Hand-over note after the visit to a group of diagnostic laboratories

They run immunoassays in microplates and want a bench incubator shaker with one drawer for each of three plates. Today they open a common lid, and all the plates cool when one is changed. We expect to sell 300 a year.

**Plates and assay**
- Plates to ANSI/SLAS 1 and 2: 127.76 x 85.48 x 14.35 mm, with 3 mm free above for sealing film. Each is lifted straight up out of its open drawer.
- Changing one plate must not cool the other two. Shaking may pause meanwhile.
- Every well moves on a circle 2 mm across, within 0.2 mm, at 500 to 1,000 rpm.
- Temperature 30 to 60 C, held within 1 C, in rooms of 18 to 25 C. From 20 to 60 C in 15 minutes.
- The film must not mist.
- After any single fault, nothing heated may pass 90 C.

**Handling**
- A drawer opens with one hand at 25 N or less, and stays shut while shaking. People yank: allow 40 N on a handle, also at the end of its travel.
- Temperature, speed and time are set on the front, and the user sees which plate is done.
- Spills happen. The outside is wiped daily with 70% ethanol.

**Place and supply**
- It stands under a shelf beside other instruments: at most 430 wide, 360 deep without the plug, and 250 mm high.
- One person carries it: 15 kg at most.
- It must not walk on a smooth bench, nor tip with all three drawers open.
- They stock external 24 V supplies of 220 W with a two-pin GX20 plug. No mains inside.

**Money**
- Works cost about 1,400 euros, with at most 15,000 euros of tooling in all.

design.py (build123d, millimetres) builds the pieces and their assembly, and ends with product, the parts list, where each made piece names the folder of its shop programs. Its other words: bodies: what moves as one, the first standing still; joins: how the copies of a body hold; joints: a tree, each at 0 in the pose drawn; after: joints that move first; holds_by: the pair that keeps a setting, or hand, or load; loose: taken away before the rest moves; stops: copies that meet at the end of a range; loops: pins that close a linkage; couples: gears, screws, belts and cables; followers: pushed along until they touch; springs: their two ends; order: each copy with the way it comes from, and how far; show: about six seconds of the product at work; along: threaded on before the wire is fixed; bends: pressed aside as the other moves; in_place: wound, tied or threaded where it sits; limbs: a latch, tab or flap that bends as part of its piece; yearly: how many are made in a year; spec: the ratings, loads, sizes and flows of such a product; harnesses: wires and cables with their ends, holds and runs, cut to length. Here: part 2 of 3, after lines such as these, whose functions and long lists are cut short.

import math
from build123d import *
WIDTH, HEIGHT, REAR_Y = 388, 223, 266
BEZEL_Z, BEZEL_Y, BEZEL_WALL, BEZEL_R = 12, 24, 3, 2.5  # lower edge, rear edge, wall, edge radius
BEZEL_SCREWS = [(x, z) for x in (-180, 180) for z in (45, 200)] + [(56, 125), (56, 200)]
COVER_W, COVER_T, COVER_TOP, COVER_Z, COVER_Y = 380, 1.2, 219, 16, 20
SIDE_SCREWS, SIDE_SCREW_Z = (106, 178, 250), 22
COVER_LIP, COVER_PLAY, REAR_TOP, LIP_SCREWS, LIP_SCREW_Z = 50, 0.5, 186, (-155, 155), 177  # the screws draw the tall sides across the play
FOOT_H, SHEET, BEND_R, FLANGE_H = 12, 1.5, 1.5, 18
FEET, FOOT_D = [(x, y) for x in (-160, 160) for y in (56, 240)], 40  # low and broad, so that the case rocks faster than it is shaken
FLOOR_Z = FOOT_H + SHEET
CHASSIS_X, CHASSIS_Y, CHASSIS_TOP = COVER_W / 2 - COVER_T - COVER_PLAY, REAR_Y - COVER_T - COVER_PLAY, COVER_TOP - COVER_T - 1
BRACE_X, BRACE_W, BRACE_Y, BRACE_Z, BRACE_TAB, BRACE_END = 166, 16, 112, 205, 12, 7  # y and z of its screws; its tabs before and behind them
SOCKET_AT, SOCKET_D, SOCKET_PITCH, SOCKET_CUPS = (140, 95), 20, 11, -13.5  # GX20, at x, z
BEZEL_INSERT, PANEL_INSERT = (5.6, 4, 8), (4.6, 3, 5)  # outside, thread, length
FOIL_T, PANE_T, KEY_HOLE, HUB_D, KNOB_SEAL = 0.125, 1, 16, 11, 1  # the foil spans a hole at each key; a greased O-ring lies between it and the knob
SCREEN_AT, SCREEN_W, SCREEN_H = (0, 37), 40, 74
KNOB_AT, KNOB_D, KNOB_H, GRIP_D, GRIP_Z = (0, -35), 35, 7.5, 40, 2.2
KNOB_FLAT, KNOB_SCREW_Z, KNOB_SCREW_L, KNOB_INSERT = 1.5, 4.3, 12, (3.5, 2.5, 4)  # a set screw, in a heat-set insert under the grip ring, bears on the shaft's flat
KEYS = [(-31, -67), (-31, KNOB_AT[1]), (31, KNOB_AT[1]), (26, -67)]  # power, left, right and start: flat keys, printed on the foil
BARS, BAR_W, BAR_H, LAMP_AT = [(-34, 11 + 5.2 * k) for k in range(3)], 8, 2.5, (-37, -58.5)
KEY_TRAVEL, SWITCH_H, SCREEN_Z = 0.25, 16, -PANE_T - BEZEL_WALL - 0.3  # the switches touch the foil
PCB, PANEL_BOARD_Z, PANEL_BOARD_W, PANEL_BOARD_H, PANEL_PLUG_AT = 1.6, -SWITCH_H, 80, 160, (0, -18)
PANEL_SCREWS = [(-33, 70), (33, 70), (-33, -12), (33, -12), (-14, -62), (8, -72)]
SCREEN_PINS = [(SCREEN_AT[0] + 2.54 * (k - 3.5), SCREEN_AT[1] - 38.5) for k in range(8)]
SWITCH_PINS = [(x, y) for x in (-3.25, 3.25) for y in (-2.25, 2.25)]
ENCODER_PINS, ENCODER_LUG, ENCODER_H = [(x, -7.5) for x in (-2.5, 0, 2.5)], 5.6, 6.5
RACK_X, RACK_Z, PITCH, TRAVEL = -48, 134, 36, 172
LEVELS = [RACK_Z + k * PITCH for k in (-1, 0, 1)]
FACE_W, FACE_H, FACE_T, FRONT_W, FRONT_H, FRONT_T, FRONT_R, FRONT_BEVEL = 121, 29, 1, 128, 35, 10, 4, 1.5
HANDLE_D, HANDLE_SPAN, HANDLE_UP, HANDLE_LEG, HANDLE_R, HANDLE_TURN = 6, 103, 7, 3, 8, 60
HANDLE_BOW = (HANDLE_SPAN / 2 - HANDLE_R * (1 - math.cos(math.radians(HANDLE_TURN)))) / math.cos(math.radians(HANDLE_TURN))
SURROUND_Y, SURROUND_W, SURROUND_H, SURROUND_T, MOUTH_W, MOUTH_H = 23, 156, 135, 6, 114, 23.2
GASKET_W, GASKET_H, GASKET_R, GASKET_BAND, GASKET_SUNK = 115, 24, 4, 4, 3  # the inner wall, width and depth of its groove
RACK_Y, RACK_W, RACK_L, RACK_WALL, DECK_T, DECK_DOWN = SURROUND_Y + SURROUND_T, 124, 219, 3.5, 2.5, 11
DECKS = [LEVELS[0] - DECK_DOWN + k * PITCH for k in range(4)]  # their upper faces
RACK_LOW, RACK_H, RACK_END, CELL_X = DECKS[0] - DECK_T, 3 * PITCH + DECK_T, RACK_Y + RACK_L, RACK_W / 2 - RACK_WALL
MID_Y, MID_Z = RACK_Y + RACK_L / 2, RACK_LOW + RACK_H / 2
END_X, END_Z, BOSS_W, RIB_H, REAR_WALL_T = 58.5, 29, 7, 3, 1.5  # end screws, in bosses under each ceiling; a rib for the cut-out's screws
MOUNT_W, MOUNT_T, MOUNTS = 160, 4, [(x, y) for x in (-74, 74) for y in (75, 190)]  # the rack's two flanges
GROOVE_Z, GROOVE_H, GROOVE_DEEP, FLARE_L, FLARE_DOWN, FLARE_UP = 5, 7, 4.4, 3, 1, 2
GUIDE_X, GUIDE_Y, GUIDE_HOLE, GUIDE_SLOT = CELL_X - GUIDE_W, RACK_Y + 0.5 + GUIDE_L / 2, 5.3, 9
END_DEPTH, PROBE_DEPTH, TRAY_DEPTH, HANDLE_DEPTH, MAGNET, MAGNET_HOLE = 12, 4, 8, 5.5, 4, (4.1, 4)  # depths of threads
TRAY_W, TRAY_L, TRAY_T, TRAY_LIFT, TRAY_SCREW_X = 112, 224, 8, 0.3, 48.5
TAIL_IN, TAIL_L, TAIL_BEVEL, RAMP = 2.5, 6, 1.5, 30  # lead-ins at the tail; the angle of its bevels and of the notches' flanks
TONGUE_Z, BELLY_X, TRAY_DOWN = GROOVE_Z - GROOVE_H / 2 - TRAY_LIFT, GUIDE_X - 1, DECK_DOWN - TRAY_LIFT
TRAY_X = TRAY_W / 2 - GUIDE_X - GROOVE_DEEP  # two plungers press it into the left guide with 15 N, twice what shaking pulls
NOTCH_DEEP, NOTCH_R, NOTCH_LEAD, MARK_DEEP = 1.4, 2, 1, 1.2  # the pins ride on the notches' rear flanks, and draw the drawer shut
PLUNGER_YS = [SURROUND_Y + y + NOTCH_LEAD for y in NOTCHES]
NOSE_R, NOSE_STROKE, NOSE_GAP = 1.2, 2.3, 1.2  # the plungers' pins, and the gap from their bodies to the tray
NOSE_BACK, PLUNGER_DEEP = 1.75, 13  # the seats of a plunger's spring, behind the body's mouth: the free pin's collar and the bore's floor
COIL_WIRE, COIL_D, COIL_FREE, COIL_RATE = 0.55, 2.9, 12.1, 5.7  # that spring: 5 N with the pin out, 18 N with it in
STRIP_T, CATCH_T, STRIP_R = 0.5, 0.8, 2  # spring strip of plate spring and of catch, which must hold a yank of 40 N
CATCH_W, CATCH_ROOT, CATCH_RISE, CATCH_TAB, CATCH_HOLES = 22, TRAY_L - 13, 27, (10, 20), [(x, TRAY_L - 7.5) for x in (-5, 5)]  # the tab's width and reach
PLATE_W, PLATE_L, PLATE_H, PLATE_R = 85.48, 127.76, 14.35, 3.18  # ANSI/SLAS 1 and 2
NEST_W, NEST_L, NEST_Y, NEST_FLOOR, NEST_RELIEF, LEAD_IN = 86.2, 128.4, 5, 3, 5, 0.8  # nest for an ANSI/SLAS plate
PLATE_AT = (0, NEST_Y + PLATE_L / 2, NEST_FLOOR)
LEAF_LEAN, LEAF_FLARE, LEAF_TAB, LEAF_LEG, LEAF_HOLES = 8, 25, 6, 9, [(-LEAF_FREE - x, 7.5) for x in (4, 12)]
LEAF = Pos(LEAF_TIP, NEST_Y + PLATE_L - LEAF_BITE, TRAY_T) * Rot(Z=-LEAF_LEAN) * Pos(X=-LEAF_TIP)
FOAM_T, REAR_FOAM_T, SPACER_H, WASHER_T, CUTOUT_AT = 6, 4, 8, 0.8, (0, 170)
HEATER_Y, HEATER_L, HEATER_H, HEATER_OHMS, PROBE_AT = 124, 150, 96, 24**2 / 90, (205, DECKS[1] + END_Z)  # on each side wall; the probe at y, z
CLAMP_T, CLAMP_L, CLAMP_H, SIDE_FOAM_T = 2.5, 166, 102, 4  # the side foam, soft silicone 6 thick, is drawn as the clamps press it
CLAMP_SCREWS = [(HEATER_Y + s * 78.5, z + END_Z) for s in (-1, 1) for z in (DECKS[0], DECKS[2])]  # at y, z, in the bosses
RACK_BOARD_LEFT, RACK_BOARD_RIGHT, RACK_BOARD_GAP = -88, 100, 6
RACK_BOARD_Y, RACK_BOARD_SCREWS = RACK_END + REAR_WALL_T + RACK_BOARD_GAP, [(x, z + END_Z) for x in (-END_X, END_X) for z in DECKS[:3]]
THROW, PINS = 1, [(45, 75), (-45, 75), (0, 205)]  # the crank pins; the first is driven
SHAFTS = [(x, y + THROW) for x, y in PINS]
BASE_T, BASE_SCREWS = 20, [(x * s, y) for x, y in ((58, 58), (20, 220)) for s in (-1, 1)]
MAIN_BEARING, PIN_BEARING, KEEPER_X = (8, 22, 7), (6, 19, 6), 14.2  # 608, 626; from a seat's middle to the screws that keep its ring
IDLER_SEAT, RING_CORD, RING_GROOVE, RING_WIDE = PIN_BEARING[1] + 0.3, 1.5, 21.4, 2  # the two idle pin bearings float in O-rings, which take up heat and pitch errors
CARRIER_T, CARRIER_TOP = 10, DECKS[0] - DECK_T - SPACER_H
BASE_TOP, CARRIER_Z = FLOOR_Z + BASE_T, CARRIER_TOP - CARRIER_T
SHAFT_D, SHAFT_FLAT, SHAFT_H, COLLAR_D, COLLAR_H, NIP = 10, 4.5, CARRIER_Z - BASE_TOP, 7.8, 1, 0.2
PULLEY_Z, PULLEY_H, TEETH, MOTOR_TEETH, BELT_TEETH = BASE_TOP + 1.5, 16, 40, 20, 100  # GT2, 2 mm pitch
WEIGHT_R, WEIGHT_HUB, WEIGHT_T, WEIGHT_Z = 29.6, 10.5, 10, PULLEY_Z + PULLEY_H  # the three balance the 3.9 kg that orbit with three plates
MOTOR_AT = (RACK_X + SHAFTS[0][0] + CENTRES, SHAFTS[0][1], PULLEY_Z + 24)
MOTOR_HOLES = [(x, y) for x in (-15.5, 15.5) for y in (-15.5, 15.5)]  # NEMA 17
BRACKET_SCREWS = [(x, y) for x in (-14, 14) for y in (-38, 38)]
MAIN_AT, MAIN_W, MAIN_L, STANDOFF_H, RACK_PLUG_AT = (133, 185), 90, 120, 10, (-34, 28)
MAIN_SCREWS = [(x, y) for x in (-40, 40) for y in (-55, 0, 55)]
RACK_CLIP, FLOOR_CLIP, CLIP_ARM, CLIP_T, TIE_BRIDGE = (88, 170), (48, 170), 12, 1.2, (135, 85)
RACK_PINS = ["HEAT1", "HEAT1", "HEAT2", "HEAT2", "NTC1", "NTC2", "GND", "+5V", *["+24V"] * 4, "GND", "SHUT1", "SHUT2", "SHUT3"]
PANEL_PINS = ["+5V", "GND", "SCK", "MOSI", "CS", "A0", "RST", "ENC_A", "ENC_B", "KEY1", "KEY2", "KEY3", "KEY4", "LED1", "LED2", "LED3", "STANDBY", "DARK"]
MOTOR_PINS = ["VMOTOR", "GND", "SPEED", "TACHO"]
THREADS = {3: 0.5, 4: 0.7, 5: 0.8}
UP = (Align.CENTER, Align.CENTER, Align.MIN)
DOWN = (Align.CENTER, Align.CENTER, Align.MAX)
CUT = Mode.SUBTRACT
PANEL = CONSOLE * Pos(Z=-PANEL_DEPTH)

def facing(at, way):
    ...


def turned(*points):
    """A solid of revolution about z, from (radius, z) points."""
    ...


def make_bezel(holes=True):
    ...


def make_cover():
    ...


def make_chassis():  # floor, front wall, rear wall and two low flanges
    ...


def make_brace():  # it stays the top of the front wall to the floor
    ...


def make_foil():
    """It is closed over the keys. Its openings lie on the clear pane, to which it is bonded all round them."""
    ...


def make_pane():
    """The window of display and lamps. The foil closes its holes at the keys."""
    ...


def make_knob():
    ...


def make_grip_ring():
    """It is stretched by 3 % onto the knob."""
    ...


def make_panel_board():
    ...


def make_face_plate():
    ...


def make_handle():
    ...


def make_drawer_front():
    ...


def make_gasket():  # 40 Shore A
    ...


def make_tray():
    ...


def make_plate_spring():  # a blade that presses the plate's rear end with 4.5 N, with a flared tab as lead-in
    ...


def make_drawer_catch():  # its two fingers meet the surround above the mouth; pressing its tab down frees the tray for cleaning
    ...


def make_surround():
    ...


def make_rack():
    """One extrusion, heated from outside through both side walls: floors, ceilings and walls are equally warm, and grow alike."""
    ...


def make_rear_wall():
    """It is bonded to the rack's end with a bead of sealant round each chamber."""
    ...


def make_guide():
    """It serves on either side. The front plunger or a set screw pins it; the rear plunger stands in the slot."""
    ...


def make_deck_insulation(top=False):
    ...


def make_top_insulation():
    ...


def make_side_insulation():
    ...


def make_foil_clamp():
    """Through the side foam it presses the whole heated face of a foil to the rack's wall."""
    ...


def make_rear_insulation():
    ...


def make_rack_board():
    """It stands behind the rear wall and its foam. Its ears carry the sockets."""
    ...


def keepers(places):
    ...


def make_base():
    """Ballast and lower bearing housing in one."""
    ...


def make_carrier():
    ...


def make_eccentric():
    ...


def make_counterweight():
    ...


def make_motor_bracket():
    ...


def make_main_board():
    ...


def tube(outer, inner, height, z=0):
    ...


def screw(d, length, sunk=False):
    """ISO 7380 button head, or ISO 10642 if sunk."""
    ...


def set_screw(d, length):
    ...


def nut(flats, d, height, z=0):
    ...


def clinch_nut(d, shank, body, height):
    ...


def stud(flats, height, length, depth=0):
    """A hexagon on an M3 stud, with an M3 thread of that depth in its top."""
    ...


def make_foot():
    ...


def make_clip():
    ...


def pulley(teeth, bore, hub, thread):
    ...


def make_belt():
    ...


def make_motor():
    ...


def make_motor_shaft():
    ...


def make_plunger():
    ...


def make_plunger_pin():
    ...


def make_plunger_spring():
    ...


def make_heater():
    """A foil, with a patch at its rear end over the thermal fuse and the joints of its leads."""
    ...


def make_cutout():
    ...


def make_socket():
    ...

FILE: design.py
def make_display():
    high = SCREEN_Z - PANEL_BOARD_Z
    with BuildPart() as frame:
        with Locations(SCREEN_AT):
            Box(SCREEN_W + 8, SCREEN_H + 7, high, align=UP)
            Box(SCREEN_W + 4, SCREEN_H - 2, high - 5, align=UP, mode=CUT)
            with Locations((0, 0, high)):
                Box(SCREEN_W - 2, SCREEN_H - 3, 2, align=DOWN, mode=CUT)
        with Locations(*SCREEN_PINS):
            Box(0.6, 0.6, 6)
    return frame.part


def make_switch():
    with BuildPart() as body:
        Box(6, 6, 3.5, align=UP)
        with Locations((0, 0, 3.5)):
            Hole(1.85, 1.3)
        with Locations(*[(*p, 1.3) for p in SWITCH_PINS]):
            Box(0.6, 0.7, 4.8, align=DOWN)
    return body.part


def make_encoder():
    with BuildPart() as body:
        Box(12, 12, ENCODER_H, align=DOWN)
        Cylinder(3.5, 5, align=UP)
        with Locations((0, 0, 5)):
            Hole(2.55, 8)
        with Locations((-ENCODER_LUG, 0, -ENCODER_H), (ENCODER_LUG, 0, -ENCODER_H)):
            Box(0.6, 2.1, 6)
        with Locations(*[(*p, 1.7 - ENCODER_H) for p in ENCODER_PINS]):
            Box(0.8, 0.4, 5.2, align=DOWN)
            Box(0.8, 2, 0.4, align=(Align.CENTER, Align.MIN, Align.MAX))
    return body.part


def make_encoder_shaft():
    with BuildPart() as shaft:
        add(turned((0, -2.4), (2.5, -2.4), (2.5, 5.5), (3, 5.5), (3, 14.5), (2.5, 15), (0, 15)))
        with Locations((0, KNOB_FLAT, 8)):
            Box(6, 3, 7, align=(Align.CENTER, Align.MIN, Align.MIN), mode=CUT)
    return shaft.part


def lamp(lens):
    """An LED on long legs, with its top just under the pane."""
    with BuildPart() as led:
        extrude(Pos(Z=-PANE_T - 0.3) * lens, -7)
        with Locations((-1.27, 0, -6), (1.27, 0, -6)):
            Box(0.5, 0.5, -PANEL_BOARD_Z - 3, align=DOWN)
    return led.part


def make_microplate():
    with BuildPart() as plate:
        with BuildSketch():
            RectangleRounded(PLATE_W, PLATE_L, PLATE_R)
        extrude(amount=2.41)
        with BuildSketch(Plane.XY.offset(PLATE_H)):
            RectangleRounded(PLATE_W - 3.6, PLATE_L - 3.6, 1.5)
        extrude(amount=2.41 - PLATE_H)
        Box(PLATE_W - 6, PLATE_L - 6, 2.4, align=UP, mode=CUT)
        with BuildSketch(Plane.XY.offset(PLATE_H)):
            with GridLocations(9, 9, 8, 12):  # ANSI/SLAS 4
                Circle(3.4)
        extrude(amount=-10.9, mode=CUT)
    return plate.part


# ---- Places

HANDLE_HOLES = [(s * HANDLE_SPAN / 2, HANDLE_UP) for s in (-1, 1)]
TRAY_HOLES = [(s * TRAY_SCREW_X, TRAY_T / 2 - TRAY_DOWN) for s in (-1, 1)]
SURROUND_HOLES = [(x, z + END_Z - RACK_Z) for x in (-END_X, END_X) for z in DECKS[:2]]
NEST_AT, FINGER_ROOM, A1_MARK = (0, NEST_Y + NEST_L / 2), (100, 44, 6), (-47, NEST_Y + 14.38)
CUTOUT_HOLES = [(CUTOUT_AT[0], CUTOUT_AT[1] + y) for y in (-12, 12)]
CARRIER_THREADS = [*MOUNTS, *keepers(PINS), (RACK_CLIP[0] + CLIP_ARM, RACK_CLIP[1])]
RACK, FLIP, UPRIGHT = Pos(RACK_X, 0, 0), Rot(X=180), Rot(X=90)
COVER_SCREWS = [facing((s * COVER_W / 2, y, SIDE_SCREW_Z), (s, 0, 0)) for s in (-1, 1) for y in SIDE_SCREWS] + [facing((x, REAR_Y, LIP_SCREW_Z), (0, 1, 0)) for x in LIP_SCREWS]
WALL_NUTS = [p * Pos(Z=-COVER_T - COVER_PLAY - SHEET) * FLIP for p in COVER_SCREWS]
FRONT_NUTS = [facing((x, BEZEL_Y, BRACE_Z), (0, -1, 0)) for x in (-BRACE_X, BRACE_X)]
FLOOR_POINTS = [(MOTOR_AT[0] + x, MOTOR_AT[1] + y) for x, y in BRACKET_SCREWS] + [(FLOOR_CLIP[0] + CLIP_ARM, FLOOR_CLIP[1]), (-BRACE_X, BRACE_Y), (BRACE_X, BRACE_Y)]
FLOOR_NUTS = [Pos(*p, FOOT_H) * FLIP for p in FLOOR_POINTS]
FOOT_NUTS = [Pos(*p, FLOOR_Z) for p in FEET]
STANDOFFS = [Pos(MAIN_AT[0] + x, MAIN_AT[1] + y, FOOT_H) for x, y in MAIN_SCREWS]
BASE_BOLTS = [RACK * Pos(*p, FOOT_H) * FLIP for p in BASE_SCREWS]
CRANKS = [RACK * Pos(*p, BASE_TOP) for p in SHAFTS]
CRANK_PINS = [RACK * Pos(*p, CARRIER_Z) for p in PINS]
MAIN_SEATS = [p * Pos(Z=-k * MAIN_BEARING[2]) for p in CRANKS for k in (2, 1)]
SURROUND = RACK * Pos(0, SURROUND_Y, RACK_Z) * UPRIGHT
FRONTS = [RACK * Pos(TRAY_X, SURROUND_Y, z) * UPRIGHT for z in LEVELS]
TRAYS = [RACK * Pos(TRAY_X, SURROUND_Y, z - TRAY_DOWN) for z in LEVELS]
STRIP_SCREWS = [LEAF * Pos(p) for p in LEAF_HOLES] + [Pos(*p, TRAY_T) for p in CATCH_HOLES]
END_HOLES = [facing((x, RACK_Y, z + RACK_Z), (0, -1, 0)) for x, z in SURROUND_HOLES] + [facing((x, RACK_END, z), (0, 1, 0)) for x, z in RACK_BOARD_SCREWS]
HEATERS = [Plane((s * RACK_W / 2, HEATER_Y, MID_Z + MOUNT_T / 2), (0, 1, 0), (s, 0, 0)).location for s in (-1, 1)]
PROBES = [facing((s * RACK_W / 2, *PROBE_AT), (s, 0, 0)) for s in (-1, 1)]
CLAMP_HOLES = [facing((s * RACK_W / 2, *p), (s, 0, 0)) for s in (-1, 1) for p in CLAMP_SCREWS]
GUIDE_PINS = [facing((-RACK_W / 2, PLUNGER_YS[0], z + GROOVE_Z), (-1, 0, 0)) for z in DECKS[:3]]
PLUNGER_HOLES = [facing((RACK_W / 2, y, z + GROOVE_Z), (1, 0, 0)) for z in DECKS[:3] for y in PLUNGER_YS]
PLUNGERS = [RACK * p * Pos(Z=TRAY_X + (TRAY_W - RACK_W) / 2 + NOSE_GAP) * FLIP for p in PLUNGER_HOLES]
NOSE_IN = NOSE_STROKE - NOSE_GAP - NOTCH_DEEP + NOTCH_LEAD * math.tan(math.radians(RAMP)) + NOSE_R / math.cos(math.radians(RAMP)) - NOSE_R  # of its stroke, by a shut drawer
COIL_SEATS, COIL_FITTED = [p * Pos(Z=-PLUNGER_DEEP) for p in PLUNGERS], PLUNGER_DEEP - NOSE_BACK - NOSE_IN
BOARD, KNOB_SCREW = PANEL * Pos(Z=PANEL_BOARD_Z), facing((0, KNOB_FLAT + KNOB_SCREW_L, KNOB_SCREW_Z), (0, 1, 0))
SOCKET = Pos(SOCKET_AT[0], CHASSIS_Y - SHEET, SOCKET_AT[1]) * Rot(X=-90)

if __name__ == "__main__":
    def many(part, places):
        return [place * part for place in places]

    m4, m3, set_m4 = screw(4, 8), screw(3, 6), set_screw(4, 4)
    assembly = Compound(children=[
        make_chassis(),  # Chassis-1
        make_cover(),  # Cover-1
        make_bezel(),  # Bezel-1
        *many(clinch_nut(4, 5.4, 7.9, 2), WALL_NUTS + FRONT_NUTS + FLOOR_NUTS),  # Chassis nut
        *many(clinch_nut(5, 6.4, 8.7, 2), FOOT_NUTS),  # Foot nut
        *many(tube(4.2, 3, STANDOFF_H), STANDOFFS),  # Standoff
        *many(make_foot(), [Pos(*p, FOOT_H) for p in FEET]),  # Foot
        *many(screw(5, 10), [Pos(*p, FOOT_H - 4.2) * FLIP for p in FEET]),  # Foot screw
        *many(make_brace(), [Pos(X=x) for x in (-BRACE_X, BRACE_X)]),  # Brace
        *many(screw(4, 6), [p * FLIP * Pos(Z=2 * SHEET) for p in FRONT_NUTS + FLOOR_NUTS[5:]]),  # Brace screw
        *many(m4, COVER_SCREWS),  # Cover screw
        *many(tube(*BEZEL_INSERT), [facing((x, BEZEL_Y, z), (0, -1, 0)) for x, z in BEZEL_SCREWS]),  # Bezel insert
        *many(m4, [facing((x, BEZEL_Y + SHEET, z), (0, 1, 0)) for x, z in BEZEL_SCREWS]),  # Bezel screw
        SOCKET * make_socket(),  # Supply socket-1
        SOCKET * Pos(Z=SHEET) * tube(26, SOCKET_D + 0.2, 0.6),  # Socket lock washer-1
        SOCKET * Pos(Z=SHEET + 0.6 - 2) * nut(23, SOCKET_D, 2, 2),  # Socket nut-1
        Pos(*MAIN_AT, FOOT_H + STANDOFF_H) * make_main_board(),  # Main board-1
        *many(m3, [p * Pos(Z=STANDOFF_H + PCB) for p in STANDOFFS]),  # Main board screw
        *many(make_clip(), [Pos(*FLOOR_CLIP, FLOOR_Z), RACK * Pos(*RACK_CLIP, CARRIER_TOP)]),  # Cable clip
        *many(m4, [Pos(*FLOOR_POINTS[4], FLOOR_Z + 2 * CLIP_T), RACK * Pos(*CARRIER_THREADS[-1], CARRIER_TOP + 2 * CLIP_T)]),  # Clip screw

        PANEL * make_foil(),  # Panel foil-1
        PANEL * make_pane(),  # Panel pane-1
        BOARD * Pos(Z=-PCB) * make_panel_board(),  # Panel board-1
        *many(tube(*PANEL_INSERT), [BOARD * Pos(p) for p in PANEL_SCREWS]),  # Panel insert
        *many(m3, [BOARD * Pos(*p, -PCB) * FLIP for p in PANEL_SCREWS]),  # Panel screw
        BOARD * make_display(),  # Display-1
        PANEL * Pos(*SCREEN_AT, SCREEN_Z) * Box(SCREEN_W - 2, SCREEN_H - 3, 2, align=DOWN),  # Display glass-1
        *many(lamp(Rectangle(BAR_W, BAR_H)), [PANEL * Pos(p) for p in BARS]),  # Drawer LED
        PANEL * Pos(LAMP_AT) * lamp(Circle(1.6)),  # Power LED-1
        *many(make_switch(), [BOARD * Pos(p) for p in KEYS]),  # Switch
        *many(turned((0, 2.7), (1.75, 2.7), (1.75, SWITCH_H), (0, SWITCH_H)), [BOARD * Pos(p) for p in KEYS]),  # Switch button
        BOARD * Pos(*KNOB_AT, ENCODER_H) * make_encoder(),  # Encoder-1
        BOARD * Pos(*KNOB_AT, ENCODER_H) * make_encoder_shaft(),  # Encoder shaft-1
        PANEL * Pos(KNOB_AT) * make_knob(),  # Knob-1
        PANEL * Pos(KNOB_AT) * KNOB_SCREW * tube(*KNOB_INSERT, -KNOB_INSERT[2]),  # Knob insert-1
        PANEL * Pos(KNOB_AT) * KNOB_SCREW * set_screw(KNOB_INSERT[1], KNOB_SCREW_L),  # Knob set screw-1
        PANEL * Pos(*KNOB_AT, GRIP_Z) * make_grip_ring(),  # Grip ring-1
        PANEL * Pos(*KNOB_AT, FOIL_T + KNOB_SEAL / 2) * Torus((HUB_D + KNOB_SEAL) / 2, KNOB_SEAL / 2),  # Knob seal-1

        RACK * Pos(Z=BASE_TOP) * make_base(),  # Base-1
        *many(screw(5, 10), BASE_BOLTS),  # Base screw
        *many(tube(22, 13, 7), MAIN_SEATS),  # Main bearing outer ring
        *many(tube(12.5, 8, 7), MAIN_SEATS),  # Main bearing inner ring
        *many(m4, [RACK * Pos(*p, BASE_TOP) for p in keepers(SHAFTS)]),  # Base keeper screw
        *many(make_eccentric(), CRANKS),  # Eccentric
        *many(tube(12, 4.3, 1), [p * FLIP for p in MAIN_SEATS[::2]]),  # Shaft washer
        *many(m4, [p * FLIP * Pos(Z=1) for p in MAIN_SEATS[::2]]),  # Shaft screw
        *many(make_counterweight(), [RACK * Pos(*p, WEIGHT_Z) for p in SHAFTS]),  # Counterweight
        *many(set_screw(4, 6), [RACK * facing((x, y - SHAFT_FLAT - 6, WEIGHT_Z + WEIGHT_T / 2), (0, -1, 0)) for x, y in SHAFTS]),  # Weight set screw
        RACK * Pos(*SHAFTS[0], PULLEY_Z) * pulley(TEETH, SHAFT_D, 18, 4),  # Shaft pulley-1
        RACK * facing((SHAFTS[0][0], SHAFTS[0][1] - SHAFT_FLAT - 4, PULLEY_Z + 3.5), (0, -1, 0)) * set_m4,  # Pulley set screw-1
        RACK * Pos(*SHAFTS[0], PULLEY_Z + 11.5) * make_belt(),  # Belt-1
        Pos(*MOTOR_AT[:2], FLOOR_Z) * make_motor_bracket(),  # Motor bracket-1
        *many(screw(4, 6), [Pos(*p, FLOOR_Z + SHEET) for p in FLOOR_POINTS[:4]]),  # Bracket screw
        Pos(MOTOR_AT) * make_motor(),  # Motor-1
        Pos(MOTOR_AT) * make_motor_shaft(),  # Motor shaft-1
        *many(m3, [Pos(MOTOR_AT) * Pos(*p, -SHEET) * FLIP for p in MOTOR_HOLES]),  # Motor screw
        Pos(*MOTOR_AT[:2], PULLEY_Z) * pulley(MOTOR_TEETH, 5, 16, 4),  # Motor pulley-1
        facing((MOTOR_AT[0], MOTOR_AT[1] - 6, PULLEY_Z + 3.5), (0, -1, 0)) * set_m4,  # Pulley set screw-2
        RACK * Pos(Z=CARRIER_Z) * make_carrier(),  # Carrier-1
        *many(tube(19, 10.7, 6), CRANK_PINS),  # Pin bearing outer ring
        *many(tube(10.2, 6, 6), CRANK_PINS),  # Pin bearing inner ring
        *many(Torus((PIN_BEARING[1] + RING_CORD) / 2, RING_CORD / 2), [p * Pos(Z=PIN_BEARING[2] / 2) for p in CRANK_PINS[1:]]),  # Idler O-ring
        *many(tube(12, 4.3, 1), [RACK * Pos(*p, CARRIER_Z) * FLIP for p in keepers(PINS)]),  # Keeper washer
        *many(m4, [RACK * Pos(*p, CARRIER_Z - 1) * FLIP for p in keepers(PINS)]),  # Carrier keeper screw
        *many(tube(9, 3.2, 0.8), [p * Pos(Z=PIN_BEARING[2]) for p in CRANK_PINS]),  # Pin washer
        *many(m3, [p * Pos(Z=PIN_BEARING[2] + 0.8) for p in CRANK_PINS]),  # Pin screw

        RACK * make_rack(),  # Rack-1
        *many(tube(10, 4.3, SPACER_H), [RACK * Pos(*p, CARRIER_TOP) for p in MOUNTS]),  # Spacer
        *many(tube(9, 4.3, WASHER_T), [RACK * Pos(*p, RACK_LOW + MOUNT_T) for p in MOUNTS]),  # Rack washer
        *many(screw(4, 20), [RACK * Pos(*p, RACK_LOW + MOUNT_T + WASHER_T) for p in MOUNTS]),  # Rack screw
        *many(make_guide(), [RACK * Pos(s * GUIDE_X, GUIDE_Y, z) * Rot(Z=90 - 90 * s) for z in DECKS[:3] for s in (-1, 1)]),  # Guide
        *many(set_screw(5, 5), [RACK * p for p in GUIDE_PINS]),  # Guide set screw
        *many(make_plunger(), PLUNGERS),  # Plunger
        *many(make_plunger_pin(), [p * Pos(Z=-NOSE_IN) for p in PLUNGERS]),  # Plunger pin
        *many(make_plunger_spring(), COIL_SEATS),  # Plunger spring
        *many(make_heater(), [RACK * p for p in HEATERS]),  # Foil heater
        *many(stud(5.5, 4, 3), [RACK * p for p in PROBES]),  # Thermistor
        RACK * Pos(*CUTOUT_AT, DECKS[3]) * make_cutout(),  # Thermal cut-out-1
        *many(m3, [RACK * Pos(*p, DECKS[3] + 0.8) for p in CUTOUT_HOLES]),  # Cut-out screw
        RACK * Pos(Z=RACK_LOW - FOAM_T) * make_deck_insulation(),  # Deck insulation-1
        RACK * Pos(Z=DECKS[3]) * make_top_insulation(),  # Top insulation-1
        *many(make_side_insulation(), [RACK * Plane.YZ.offset(x).location for x in (-RACK_W / 2 - SIDE_FOAM_T, RACK_W / 2)]),  # Side insulation
        *many(tube(6, 3.2, SIDE_FOAM_T), [RACK * p for p in CLAMP_HOLES]),  # Clamp spacer
        *many(make_foil_clamp(), [RACK * Plane.YZ.offset(x).location for x in (-RACK_W / 2 - SIDE_FOAM_T - CLAMP_T, RACK_W / 2 + SIDE_FOAM_T)]),  # Foil clamp
        *many(screw(3, 10), [RACK * p * Pos(Z=SIDE_FOAM_T + CLAMP_T) for p in CLAMP_HOLES]),  # Clamp screw
        RACK * Pos(Y=RACK_END + REAR_WALL_T) * UPRIGHT * make_rear_wall(),  # Rear wall-1
        RACK * Pos(Y=RACK_END + REAR_WALL_T + REAR_FOAM_T) * UPRIGHT * make_rear_insulation(),  # Rear insulation-1
        SURROUND * make_surround(),  # Surround-1
        *many(screw(3, 16, sunk=True), [SURROUND * Pos(*p, -0.09) for p in SURROUND_HOLES]),  # Surround screw
        *many(stud(5.5, RACK_BOARD_GAP, 6, 4.5), [RACK * p * Pos(Z=REAR_WALL_T) for p in END_HOLES[4:]]),  # Rack standoff
        RACK * Pos(Y=RACK_BOARD_Y + PCB) * UPRIGHT * make_rack_board(),  # Rack board-1
        *many(screw(3, 5), [RACK * facing((x, RACK_BOARD_Y + PCB, z), (0, 1, 0)) for x, z in RACK_BOARD_SCREWS]),  # Rack board screw

        *many(make_tray(), TRAYS),  # Tray
        *many(make_drawer_front(), FRONTS),  # Drawer front
        *many(make_gasket(), [p * Pos(Z=GASKET_SUNK) * FLIP for p in FRONTS]),  # Gasket
        *many(make_face_plate(), [p * Pos(Z=FRONT_T) for p in FRONTS]),  # Face plate
        *many(make_handle(), [p * Pos(0, HANDLE_UP, FRONT_T + FACE_T) for p in FRONTS]),  # Handle
        *many(screw(3, 16, sunk=True), [p * Pos(*h, FRONT_T - 0.09) for p in FRONTS for h in TRAY_HOLES]),  # Tray screw
        *many(screw(3, 16), [p * Pos(*h, -0.5) * FLIP for p in FRONTS for h in HANDLE_HOLES]),  # Handle screw
        *many(tube(7, 3.2, 0.5), [p * Pos(h) * FLIP for p in FRONTS for h in HANDLE_HOLES]),  # Handle washer
        *many(make_plate_spring(), [p * LEAF for p in TRAYS]),  # Plate spring
        *many(make_drawer_catch(), [p * Pos(Z=TRAY_T) for p in TRAYS]),  # Drawer catch
        *many(m3, [p * h * Pos(Z=t) for p in TRAYS for h, t in zip(STRIP_SCREWS, (STRIP_T, STRIP_T, CATCH_T, CATCH_T))]),  # Spring screw
        *many(Cylinder(MAGNET / 2, MAGNET, align=UP), [p * facing((0, TRAY_L - MAGNET, TRAY_T / 2), (0, 1, 0)) for p in TRAYS]),  # Magnet
        *many(make_microplate(), [p * Pos(PLATE_AT) for p in TRAYS]),  # Microplate
    ])


# ---- Product

def made(folder, material, finish, **more):
    return {"folder": folder, "material": material, "finish": finish, **more}


def bought(name, material, finish, grams, **more):
    return {"bought": name, "material": material, "finish": finish, "grams": grams, **more}


def thread(male, d, pitch, start, end):
    return {"male": male, "d": d, "pitch": pitch, "from": start, "to": end}


def each(name, first, last=None):
    """Copies 1 to first, or first to last."""
    return [f"{name}-{k}" for k in (range(first, last + 1) if last else range(1, first + 1))]


def put(copies, way=None, travel=30):
    return {"put": [copies] if isinstance(copies, str) else copies, **({"from": way, "travel": travel} if way else {})}


def spot(place, *point):
    return list((place * Pos(*point)).position)


def drawer_steps(k):
    return [put(f"Drawer front-{k}"), put(f"Gasket-{k}", BACK), put(f"Tray-{k}", BACK), put(each("Tray screw", 2 * k - 1, 2 * k), AHEAD), put(f"Face plate-{k}", AHEAD),
            put(f"Handle-{k}", AHEAD), put(each("Handle washer", 2 * k - 1, 2 * k), BACK), put(each("Handle screw", 2 * k - 1, 2 * k), BACK),
            put(f"Plate spring-{k}", ABOVE), put(f"Drawer catch-{k}", ABOVE), put(each("Spring screw", 4 * k - 3, 4 * k), ABOVE), put(f"Magnet-{k}", BACK)]


def drawer_act(k):
    reach = FRONT_T + FACE_T + HANDLE_LEG + HANDLE_BOW - (HANDLE_BOW - HANDLE_R) * math.sin(math.radians(HANDLE_TURN))
    return {"joint": f"drawer {k}", "grip": f"Handle-{k}", "at": spot(FRONTS[k - 1], 0, HANDLE_UP, reach), "hold": "Chassis-1", "source": "worked",
            "by": [*[[pin, f"Tray-{k}"] for pin in each("Plunger pin", 2 * k - 1, 2 * k)], *each("Plunger spring", 2 * k - 1, 2 * k), [f"Tray-{k}", f"Guide-{2 * k - 1}"]]}


def key_act(k):
    return {"act": "key press", "joint": f"key {k}", "from": 0, "to": KEY_TRAVEL, "grip": f"Switch button-{k}", "at": spot(PANEL, *KEYS[k - 1]), "hold": "Chassis-1", "source": "worked",
            "by": ["snap dome of a bought switch", "the foil through which it is pressed"], "curve": [[0, 0], [0.12, 3.4], [0.2, 2.4], [KEY_TRAVEL, 4]]}


def heater_harness(k, side):
    return {"name": f"Heater {k}", "after": "Top insulation-1",
            "ends": {"foil": {"on": f"Foil heater-{k}", "by": "lead", "at": spot(RACK * HEATERS[k - 1], HEATER_L / 2 - 4, 0, 2.5), "out": side, "row": ABOVE, "pitch": 3},
                     "probe": {"on": f"Thermistor-{k}", "by": "lead", "at": spot(RACK * PROBES[k - 1], 0, 0, 4), "out": side, "row": ABOVE, "pitch": 1.5},
                     "rack": {"board": "Rack board-1", "ref": f"J{k + 2}"}},
            "runs": [["foil", 60, "rack"], ["probe", 50, "rack"]],
            "wires": [["HOT", "foil.1", "rack.1", "AWG22 silicone orange", 3.75], [f"HEAT{k}", "foil.2", "rack.2", "AWG22 silicone brown", 3.75],
                      [f"NTC{k}", "probe.1", "rack.3", "AWG26 PTFE white", 0.01], ["GND", "probe.2", "rack.4", "AWG26 PTFE black", 0.01]]}


def copies_in(steps):
    return [c for step in steps for c in step["put"]]


ABOVE, BELOW, AHEAD, BACK, LEFT, RIGHT = [0, 0, 1], [0, 0, -1], [0, -1, 0], [0, 1, 0], [-1, 0, 0], [1, 0, 0]
OUT, IN, UPHILL = list(Plane(PANEL).z_dir), list(-Plane(PANEL).z_dir), list(Plane(PANEL).y_dir)
THREE, CATCH_SWING = (1, 2, 3), 8
RACK_STEPS = [
    put("Rack-1"), put(each("Guide", 6), AHEAD, 230), put(each("Guide set screw", 3), LEFT),
    put("Rear wall-1", BACK), put(each("Rack standoff", 6), BACK), put("Rear insulation-1", BACK), put("Rack board-1", BACK), put(each("Rack board screw", 6), BACK),
    *[put(f"{name}-{k}", side) for name in ("Foil heater", "Thermistor", "Side insulation") for k, side in ((1, LEFT), (2, RIGHT))],
    *[step for k, side in ((1, LEFT), (2, RIGHT)) for step in (
        put(each("Clamp spacer", 4 * k - 3, 4 * k), side), put(f"Foil clamp-{k}", side), put(each("Clamp screw", 4 * k - 3, 4 * k), side))],
    put("Thermal cut-out-1", ABOVE), put(each("Cut-out screw", 2), ABOVE), put("Deck insulation-1", BELOW), put("Top insulation-1", ABOVE)]
SWITCH, ENCODER = "tactile switch 6 x 6 x 16, through-hole, 3.2 N", "rotary encoder 11 mm, 20 detents, 20 pulses, shaft 15"
PLUNGER = f"spring plunger M5 x 18, acetal pin, slot, stainless, 5 to 18 N, with compression spring: wire {COIL_WIRE}, outer {COIL_D}, free length {COIL_FREE}, {COIL_RATE} N/mm"
MOTOR = "brushless motor 42 mm with built-in drive and tacho output, 24 V 15 W, 3000 rpm"
DISPLAY, INLET = "graphic LCD module 128 x 64, serial, green backlight, 5 V 0.3 W", "DC power inlet socket GX20, 2 pins, 24 V 10 A, for an external 220 W supply"
CLIP_UP, COLOURS = 4 + CLIP_T, ["brown", "red", "orange", "yellow", "green", "blue", "violet", "grey"]
MAIN, CUTOUT = "Main board-1", RACK * Pos(*CUTOUT_AT, DECKS[3])
WHITE = "#e9e9e6 paint"

product = {
    "name": "Three-drawer microplate incubator shaker",
    "yearly": 300,
    "pieces": {
        "Chassis": made("chassis", "galvanised steel DX51D", "zinc steel"),
        "Brace": made("brace", "galvanised steel DX51D", "zinc steel"),
        "Cover": made("cover", "steel DC01", WHITE),
        "Bezel": made("bezel", "cast polyurethane", WHITE),
        "Panel foil": made("panel_foil", "polyester film", "#cfd0d6 plastic", flexible=True),
        "Panel pane": made("panel_pane", "PET", "clear"),
        "Knob": made("knob", "PA12", WHITE),
        "Grip ring": made("grip_ring", "rubber EPDM", "black rubber"),
        "Main board": made("main_board", "FR4", "green"),
        "Panel board": made("panel_board", "FR4", "green"),
        "Rack board": made("rack_board", "FR4", "green"),
        "Base": made("base", "mild steel S235", "zinc steel"),
        "Eccentric": made("eccentric", "stainless steel 303", "stainless steel"),
        "Counterweight": made("counterweight", "mild steel S235", "zinc steel"),
        "Motor bracket": made("motor_bracket", "galvanised steel DX51D", "zinc steel"),
        "Carrier": made("carrier", "aluminium 6061-T6", "aluminium", threads=[thread(False, 4, 0.7, [*p, 0], [*p, CARRIER_T]) for p in CARRIER_THREADS]),
        "Rack": made("rack", "aluminium 6063-T6", "anodised aluminium"),
        "Rear wall": made("rear_wall", "aluminium 5052-H32", "anodised aluminium"),
        "Guide": made("guide", "PTFE", "white plastic"),
        "Surround": made("surround", "phenolic laminate", "black plastic"),
        "Deck insulation": made("deck_insulation", "foam", "dark grey foam"),
        "Top insulation": made("top_insulation", "foam", "dark grey foam"),
        "Rear insulation": made("rear_insulation", "foam", "dark grey foam"),
        "Side insulation": made("side_insulation", "foam", "dark grey foam"),
        "Foil clamp": made("foil_clamp", "aluminium 5052-H32", "anodised aluminium"),
        "Tray": made("tray", "aluminium 6061-T6", "grey anodised aluminium"),
        "Drawer front": made("drawer_front", "PA6 cast", "black plastic"),
        "Gasket": made("gasket", "rubber EPDM", "black rubber"),
        "Face plate": made("face_plate", "stainless steel 316", "brushed stainless steel"),
        "Handle": made("handle", "stainless steel 316", "polished stainless steel"),
        "Plate spring": made("plate_spring", "stainless spring steel 301", "stainless steel", flexible=True),
        "Drawer catch": made("drawer_catch", "stainless spring steel 301", "stainless steel", flexible=True),
        **{name: {"bought": standard} for standard, names in {
            "ISO7380 M3x6": ["Main board screw", "Panel screw", "Motor screw", "Pin screw"],
            "ISO7380 M4x8": ["Bezel screw", "Clip screw", "Base keeper screw", "Shaft screw", "Carrier keeper screw"], "ISO7380 M4x6": ["Bracket screw", "Brace screw"],
            "ISO7380 M3x5": ["Rack board screw"], "ISO7380 M3x16": ["Handle screw"], "ISO7380 M5x10": ["Foot screw", "Base screw"],
            "ISO10642 M3x16": ["Surround screw", "Tray screw"], "ISO4026 M4x6": ["Weight set screw"], "ISO4026 M4x4": ["Pulley set screw"],
            "ISO4026 M2.5x12": ["Knob set screw"], "INSERT M2.5x4": ["Knob insert"], "CLINCH M4": ["Chassis nut"], "CLINCH M5": ["Foot nut"], "STANDOFF M3x10": ["Standoff"],
            "ISO7089 M3": ["Handle washer"], "ISO7089 M4": ["Rack washer"], "ORING 19x1.5": ["Idler O-ring"], "ORING 11x1": ["Knob seal"], "MAGNET 4x4": ["Magnet"],
            "BEARING 608": ["Main bearing outer ring", "Main bearing inner ring"], "BEARING 626": ["Pin bearing outer ring", "Pin bearing inner ring"]}.items() for name in names},
        "Cover screw": {"bought": "ISO7380 M4x8", "finish": "blackened steel"},
        **{name: {"bought": standard, "finish": "stainless steel"} for name, standard in (
            ("Cut-out screw", "ISO7380 M3x6"), ("Clamp screw", "ISO7380 M3x10"), ("Spring screw", "ISO7380 M3x6"), ("Rack screw", "ISO7380 M4x20"), ("Guide set screw", "ISO4026 M5x5"))},
        **{name: bought("large or penny washer ISO7093 M4, 12 x 1, zinc steel", "mild steel", "zinc steel", 0.8) for name in ("Shaft washer", "Keeper washer")},
        "Pin washer": bought("large or penny washer ISO7093 M3, 9 x 0.8, zinc steel", "mild steel", "zinc steel", 0.35),
        **{name: bought(f"knurled brass insert for bonding, M{m} x {length}, outside {d}", "brass", "brass", grams, threads=[thread(False, m, THREADS[m], [0, 0, 0], [0, 0, length])])
           for name, (d, m, length), grams in (("Bezel insert", BEZEL_INSERT, 0.9), ("Panel insert", PANEL_INSERT, 0.45))},
        "Rack standoff": bought("male-female hexagon standoff M3 x 6 + 6, 5.5 across flats, brass", "brass", "brass", 1.41,
                                threads=[thread(True, 3, 0.5, [0, 0, -0.75], [0, 0, -6]), thread(False, 3, 0.5, [0, 0, 6], [0, 0, 1.5])]),
        "Spacer": bought("round spacer M4 x 8, bore 4.3, outside 10, glass-filled nylon", "PA6-GF30", "black plastic", 0.7),
        "Clamp spacer": bought("round spacer M3 x 4, bore 3.2, outside 6, glass-filled nylon", "PA6-GF30", "black plastic", 0.11),
        "Foot": bought("rubber foot 40 x 12, screw hole M5, 70 Shore A", "rubber", "black rubber", 17),
        "Cable clip": bought("nylon P-clip 8 mm, 10 wide, M4, black", "pa6", "black plastic", 0.75, flexible=True),
        "Supply socket": bought(INLET, "zinc alloy, nickel plated", "nickel", 18.8, threads=[thread(True, SOCKET_D, 1, [0, 0, 0], [0, 0, 13])]),
        "Socket lock washer": bought("toothed lock washer for a 20 mm bush, 26 x 0.6", "spring steel", "zinc steel", 0.9),
        "Socket nut": bought(INLET, "brass, nickel plated", "nickel", 2.4, threads=[thread(False, SOCKET_D, 1, [0, 0, 2], [0, 0, 4])]),
        "Display": bought(DISPLAY, "ABS", "black plastic", 16),
        "Display glass": bought(DISPLAY, "glass", "#a5d6a0, lit", 14),
        "Drawer LED": bought("rectangular indicator LED 8 x 2.5, green, 2 V 0.02 W", "epoxy", "green, lit", 0.3),
        "Power LED": bought("flat-top indicator LED 3 mm, red, 2 V 0.01 W", "epoxy", "dark red plastic", 0.15),
        "Switch": bought(SWITCH, "pa6", "black plastic", 0.25),
        "Switch button": bought(SWITCH, "pom", "grey plastic", 0.13),
        "Encoder": bought(ENCODER, "zinc steel", "zinc steel", 4),
        "Encoder shaft": bought(ENCODER, "aluminium", "aluminium", 1.05),
        "Motor": bought(MOTOR, "die-cast aluminium", "black paint", 300, threads=[thread(False, 3, 0.5, [*p, 0], [*p, 6]) for p in MOTOR_HOLES]),
        "Motor shaft": bought(MOTOR, "stainless steel 303", "ground steel", 6.5),
        "Shaft pulley": bought("timing pulley GT2, 40 teeth, 6 mm belt, bore 10", "aluminium 6061", "aluminium", 14, threads=[thread(False, 4, 0.7, [0, -5, 3.5], [0, -9, 3.5])]),
        "Motor pulley": bought("timing pulley GT2, 20 teeth, 6 mm belt, bore 5, M4 set screw", "aluminium 6061", "aluminium", 6, threads=[thread(False, 4, 0.7, [0, -2.5, 3.5], [0, -8, 3.5])]),
        "Belt": bought("toothed belt 200-2GT-6, endless", "neoprene rubber, glass-fibre cords", "black rubber", 1.6),
        "Plunger": bought(PLUNGER, "stainless steel 303", "stainless steel", 1.7, threads=[thread(True, 5, 0.8, [0, 0, -18], [0, 0, 0])]),
        "Plunger pin": bought(PLUNGER, "acetal (POM)", "white plastic", 0.03),
        "Plunger spring": bought(PLUNGER, "stainless spring steel 301", "stainless steel", 0.17),
        "Foil heater": bought("self-adhesive polyimide foil heater 24 V 90 W, with 115 C thermal fuse and leads, no tracks in the last 10 mm at the leads", "polyimide", "amber plastic", 8),
        "Thermistor": bought("screw-in thermistor probe M3, 10k, with leads", "brass", "brass", 1, threads=[thread(True, 3, 0.5, [0, 0, 0], [0, 0, -3])]),
        "Thermal cut-out": bought("bimetal disc thermostat with flat tabs, 80 C, opens when hot, 10 A", "phenolic", "black plastic", 6),
        "Microplate": bought("microplate, 96 wells, ANSI/SLAS", "PS", "clear", 60, prop=True),
    },
    "bodies": {
        "frame": ["Chassis-1"],
        "motor": ["Motor shaft-1", "Motor pulley-1", "Pulley set screw-2"],
        **{f"crank {k}": [f"{name}-{k}" for name in ("Eccentric", "Shaft washer", "Shaft screw", "Counterweight", "Weight set screw", "Pin bearing inner ring", "Pin washer", "Pin screw")]
           + each("Main bearing inner ring", 2 * k - 1, 2 * k) + ["Shaft pulley-1", "Pulley set screw-1"] * (k == 1) for k in THREE},
        "rack": ["Carrier-1", "Surround-1", "Cable clip-2", "Clip screw-2", *each("Pin bearing outer ring", 3), *each("Idler O-ring", 2), *each("Keeper washer", 6), *each("Carrier keeper screw", 6),
                 *[c for name in ("Spacer", "Rack washer", "Rack screw", "Surround screw") for c in each(name, 4)], *each("Plunger", 6), *each("Plunger spring", 6), *copies_in(RACK_STEPS)],
        **{f"drawer {k}": copies_in(drawer_steps(k)) for k in THREE},
        **{f"plate {k}": [f"Microplate-{k}"] for k in THREE},
        **{f"detent {k}": [f"Plunger pin-{k}"] for k in range(1, 7)},
        **{f"key {k}": [f"Switch button-{k}"] for k in range(1, 5)},
        "knob": ["Knob-1", "Knob insert-1", "Knob set screw-1", "Knob seal-1", "Grip ring-1", "Encoder shaft-1"],
    },

    "joins": [
        *[[c, "Chassis-1", "press"] for c in each("Chassis nut", 17) + each("Foot nut", 4) + each("Standoff", 6)],
        *[[c, "Bezel-1", "glue"] for c in each("Bezel insert", 6) + each("Panel insert", 6)],
        *[[c, "Panel board-1", "solder"] for c in ["Display-1", "Encoder-1", "Power LED-1", *each("Drawer LED", 3), *each("Switch", 4)]],
        ["Grip ring-1", "Knob-1", "press"], ["Knob insert-1", "Knob-1", "press"], ["Panel foil-1", "Panel pane-1", "glue"], ["Panel pane-1", "Bezel-1", "glue"],
        *[[c, "Base-1", "press"] for c in each("Main bearing outer ring", 6)],
        ["Pin bearing outer ring-1", "Carrier-1", "press"], ["Rear insulation-1", "Rear wall-1", "glue"],
        *[[c, "Rack-1", "glue"] for c in ["Rear wall-1", "Deck insulation-1", "Top insulation-1", *each("Side insulation", 2), *each("Foil heater", 2)]],
        *[[f"{a}-{k}", f"{b}-{k}", "glue"] for a, b in (("Gasket", "Drawer front"), ("Magnet", "Tray")) for k in THREE],
    ],
    "joints": [
        {"name": "motor", "type": "hinge", "on": "frame", "moves": "motor", "at": MOTOR_AT, "axis": ABOVE},
        *[{"name": f"crank {k}", "type": "hinge", "on": "frame", "moves": f"crank {k}", "at": spot(p), "axis": ABOVE} for k, p in zip(THREE, CRANKS)],
        {"name": "orbit", "type": "hinge", "on": "crank 1", "moves": "rack", "at": spot(CRANK_PINS[0]), "axis": ABOVE},
        *[{"name": f"drawer {k}", "type": "slide", "on": "rack", "moves": f"drawer {k}", "at": spot(p), "axis": AHEAD, "range": [0, TRAVEL],
           "holds_by": [f"Plunger pin-{2 * k - 1}", f"Tray-{k}"]} for k, p in zip(THREE, TRAYS)],
        *[{"name": f"plate {k}", "type": "slide", "on": f"drawer {k}", "moves": f"plate {k}", "at": spot(p, *PLATE_AT), "axis": ABOVE, "range": [0, 150], "loose": True,
           "after": {f"drawer {k}": TRAVEL}} for k, p in zip(THREE, TRAYS)],
        *[{"name": f"detent {k}", "type": "slide", "on": "rack", "moves": f"detent {k}", "at": spot(p), "axis": RIGHT, "range": [-NOSE_IN, NOSE_STROKE - NOSE_IN]} for k, p in enumerate(PLUNGERS, 1)],
        *[{"name": f"key {k}", "type": "slide", "on": "frame", "moves": f"key {k}", "at": spot(PANEL, *p), "axis": IN, "range": [0, KEY_TRAVEL]} for k, p in enumerate(KEYS, 1)],
        {"name": "knob", "type": "hinge", "on": "frame", "moves": "knob", "at": spot(PANEL, *KNOB_AT), "axis": IN},
    ],
    "loops": [{"between": ["rack", f"crank {k}"], "at": spot(CRANK_PINS[k - 1]), "axis": ABOVE} for k in (2, 3)],
    "couples": [{"follows": "crank 1", "drive": "motor", "between": ["Shaft pulley-1", "Motor pulley-1"], "belt": "Belt-1"}],
    "limbs": [{"name": f"catch {k}", "of": f"Drawer catch-{k}", "box": [[-CATCH_W, 0, 0], [CATCH_W, CATCH_ROOT, PITCH]], "at": spot(p, 0, CATCH_ROOT, TRAY_T), "axis": RIGHT,
               "range": [0, CATCH_SWING]} for k, p in zip(THREE, TRAYS)],
    "followers": [{"joint": f"detent {k}", "between": [f"Plunger pin-{k}", f"Tray-{(k + 1) // 2}"], "toward": -1} for k in range(1, 7)],
    "springs": [{"copy": f"Plunger spring-{k}", "from": ["rack", spot(p)], "to": [f"detent {k}", spot(p, 0, 0, COIL_FITTED)]} for k, p in enumerate(COIL_SEATS, 1)],
    "stops": [{"joint": f"drawer {k}", "at": at, "between": [name, "Surround-1"]} for k in THREE for at, name in ((0, f"Drawer front-{k}"), (TRAVEL, f"catch {k}"))],
    "bends": [[f"Plate spring-{k}", f"Microplate-{k}"] for k in THREE],
    "order": [
        put("Chassis-1"), put(each("Chassis nut", 3), RIGHT), put(each("Chassis nut", 4, 6), LEFT), put(each("Chassis nut", 7, 10), AHEAD),
        put(each("Chassis nut", 11, 17) + each("Standoff", 6), BELOW), put(each("Foot nut", 4), ABOVE), put(each("Foot", 4), BELOW), put(each("Foot screw", 4), BELOW),
        put(each("Brace", 2), ABOVE, 220), put(each("Brace screw", 2), BACK), put(each("Brace screw", 3, 4), ABOVE),
        {"group": "drive", "steps": [
            put("Base-1"), *[put([f"Main bearing outer ring-{k}", f"Main bearing inner ring-{k}"], ABOVE) for k in range(1, 7)], put(each("Base keeper screw", 6), ABOVE),
            put(each("Eccentric", 3), ABOVE), put(each("Shaft washer", 3), BELOW), put(each("Shaft screw", 3), BELOW), put("Shaft pulley-1", ABOVE, 50), put("Pulley set screw-1", AHEAD),
            put(each("Counterweight", 3), ABOVE), put(each("Weight set screw", 3), AHEAD)]},
        put("@drive", ABOVE, 220), put(each("Base screw", 4), BELOW),
        {"group": "motor", "steps": [
            put("Motor bracket-1"), put(["Motor-1", "Motor shaft-1"], ABOVE), put(each("Motor screw", 4), BELOW), put("Motor pulley-1", BELOW), put("Pulley set screw-2", AHEAD, 8)]},
        put("@motor", ABOVE, 220), {"put": ["Belt-1"], "in_place": "threaded"}, put(each("Bracket screw", 4), ABOVE),  # the endless belt is slipped over both pulleys
        {"group": "carrier", "steps": [
            put("Carrier-1"), put(each("Idler O-ring", 2), BELOW), *[put([f"Pin bearing outer ring-{k}", f"Pin bearing inner ring-{k}"], BELOW) for k in THREE],
            put(each("Keeper washer", 6), BELOW), put(each("Carrier keeper screw", 6), BELOW)]},
        put("@carrier", ABOVE, 160), put(each("Pin washer", 3), ABOVE), put(each("Pin screw", 3), ABOVE), put(each("Spacer", 4), ABOVE, 150),
        {"group": "rack", "steps": RACK_STEPS},
        put("@rack", ABOVE, 150), put(each("Rack washer", 4), ABOVE, 130), put(each("Rack screw", 4), ABOVE, 130), put("Surround-1", AHEAD), put(each("Surround screw", 4), AHEAD),
        *[step for k in THREE for step in ({"group": f"drawer {k}", "steps": drawer_steps(k) + [put(f"Microplate-{k}", ABOVE)]}, put(f"@drawer {k}", AHEAD, 250))],  # the user puts the plates in
        *[put([f"Plunger-{k}", f"Plunger spring-{k}", f"Plunger pin-{k}"], RIGHT) for k in range(1, 7)],  # each is run in to the tray, and backed off a turn and a half
        put("Main board-1", ABOVE, 40), put(each("Main board screw", 6), ABOVE), put("Supply socket-1", AHEAD), put("Socket lock washer-1", BACK), put("Socket nut-1", BACK),
        put(each("Cable clip", 2), ABOVE), put(each("Clip screw", 2), ABOVE),
        {"group": "panel", "steps": [
            put("Panel board-1"), put(["Display-1", "Display glass-1"], OUT), put(each("Drawer LED", 3) + ["Power LED-1"], OUT),
            *[put([f"Switch-{k}", f"Switch button-{k}"], OUT) for k in range(1, 5)], put(["Encoder-1", "Encoder shaft-1"], OUT)]},
        {"group": "knob", "steps": [put("Knob-1"), put("Knob insert-1", UPHILL)]},
        {"group": "bezel", "steps": [
            put("Bezel-1"), put(each("Bezel insert", 6), BACK), put(each("Panel insert", 6), IN), put("@panel", IN, 70), put(each("Panel screw", 6), IN),
            put("Panel pane-1", OUT), put("Panel foil-1", OUT), put("Knob seal-1", OUT), put("@knob", OUT), put("Knob set screw-1", UPHILL), put("Grip ring-1", OUT)]},
        put("@bezel", AHEAD, 60), put(each("Bezel screw", 6), BACK),
        {"put": ["Cover-1"], "path": [[0, 8, 0], [0, 0, 220]]}, put(each("Cover screw", 3), LEFT), put(each("Cover screw", 4, 6), RIGHT), put(each("Cover screw", 7, 8), BACK),
    ],
    "harnesses": [
        {"name": "Supply", "after": "Socket nut-1",
         "ends": {"inlet": {"on": "Supply socket-1", "by": "solder", "at": spot(SOCKET, 0, 0, SOCKET_CUPS), "out": AHEAD, "row": RIGHT, "pitch": SOCKET_PITCH}, "main": {"board": MAIN, "ref": "J1"}},
         "runs": [{"via": ["inlet", 75, "main"], "cover": "twisted"}],
         "wires": [["VIN", "inlet.1", "main.1", "AWG16 red", 8.2], ["GND", "inlet.2", "main.2", "AWG16 black", 8.2]]},
        {"name": "Motor", "after": "Socket nut-1",
         "ends": {"motor": {"on": "Motor-1", "by": "lead", "at": spot(Pos(MOTOR_AT), 0, 24, 39), "out": BACK, "row": RIGHT, "pitch": 2}, "main": {"board": MAIN, "ref": "J4"}},
         "runs": [{"via": ["motor", 105, "main"], "cover": "sleeve"}],
         "wires": [[net, f"motor.{k}", f"main.{k}", f"AWG26 {colour}", 0.7 if k < 3 else 0.01] for k, (net, colour) in enumerate(zip(MOTOR_PINS, ["red", "black", "blue", "yellow"]), 1)]},
        heater_harness(1, LEFT), heater_harness(2, RIGHT),
        {"name": "Cut-out", "after": "Socket nut-1",
         "ends": {"tabs": {"on": "Thermal cut-out-1", "by": "spade 6.3", "at": spot(CUTOUT, 16, 0, 11.4), "out": RIGHT, "row": BACK, "pitch": 9}, "rack": {"board": "Rack board-1", "ref": "J2"}},
         "runs": [["tabs", 115, "rack"]],
         "wires": [["+24V", "tabs.1", "rack.1", "AWG18 silicone red", 7.5], ["HOT", "tabs.2", "rack.2", "AWG18 silicone orange", 7.5]]},
        {"name": "Rack", "after": "Socket nut-1",  # a loop between the two clips takes the orbit
         "ends": {"rack": {"board": "Rack board-1", "ref": "J1"}, "main": {"board": MAIN, "ref": "J2"}},
         "holds": {"moving": {"by": "Cable clip-2", "at": spot(RACK, *RACK_CLIP, CARRIER_TOP + CLIP_UP), "along": AHEAD},
                   "still": {"by": "Cable clip-1", "at": [*FLOOR_CLIP, FLOOR_Z + CLIP_UP], "along": BACK}},
         "runs": [{"via": ["rack", 85, "moving", 120, [42, 128, 50], "still", 65, "main"], "cover": "braid"}],
         "wires": [[net, f"rack.{k}", f"main.{k}", f"AWG{gauge} silicone {COLOURS[k % 8]}", amps]
                   for k, net in enumerate(RACK_PINS, 1) for gauge, amps in [(22, 1.9) if net[:4] in ("HEAT", "+24V") else (24, 0.02)]]},
        {"name": "Panel", "after": "@bezel",
         "ends": {"panel": {"board": "Panel board-1", "ref": "J1"}, "main": {"board": MAIN, "ref": "J3"}},
         "holds": {"floor": {"tie": "Chassis-1", "at": [*TIE_BRIDGE, FLOOR_Z + 2.3], "along": BACK}},
         "runs": [{"via": ["panel", 145, "floor", 72, "main"], "cover": "braid"}],
         "wires": [[net, f"panel.{k}", f"main.{k}", f"AWG28 {COLOURS[k % 8]}", 0.1 if k < 3 else 0.01] for k, net in enumerate(PANEL_PINS, 1)]},
    ],
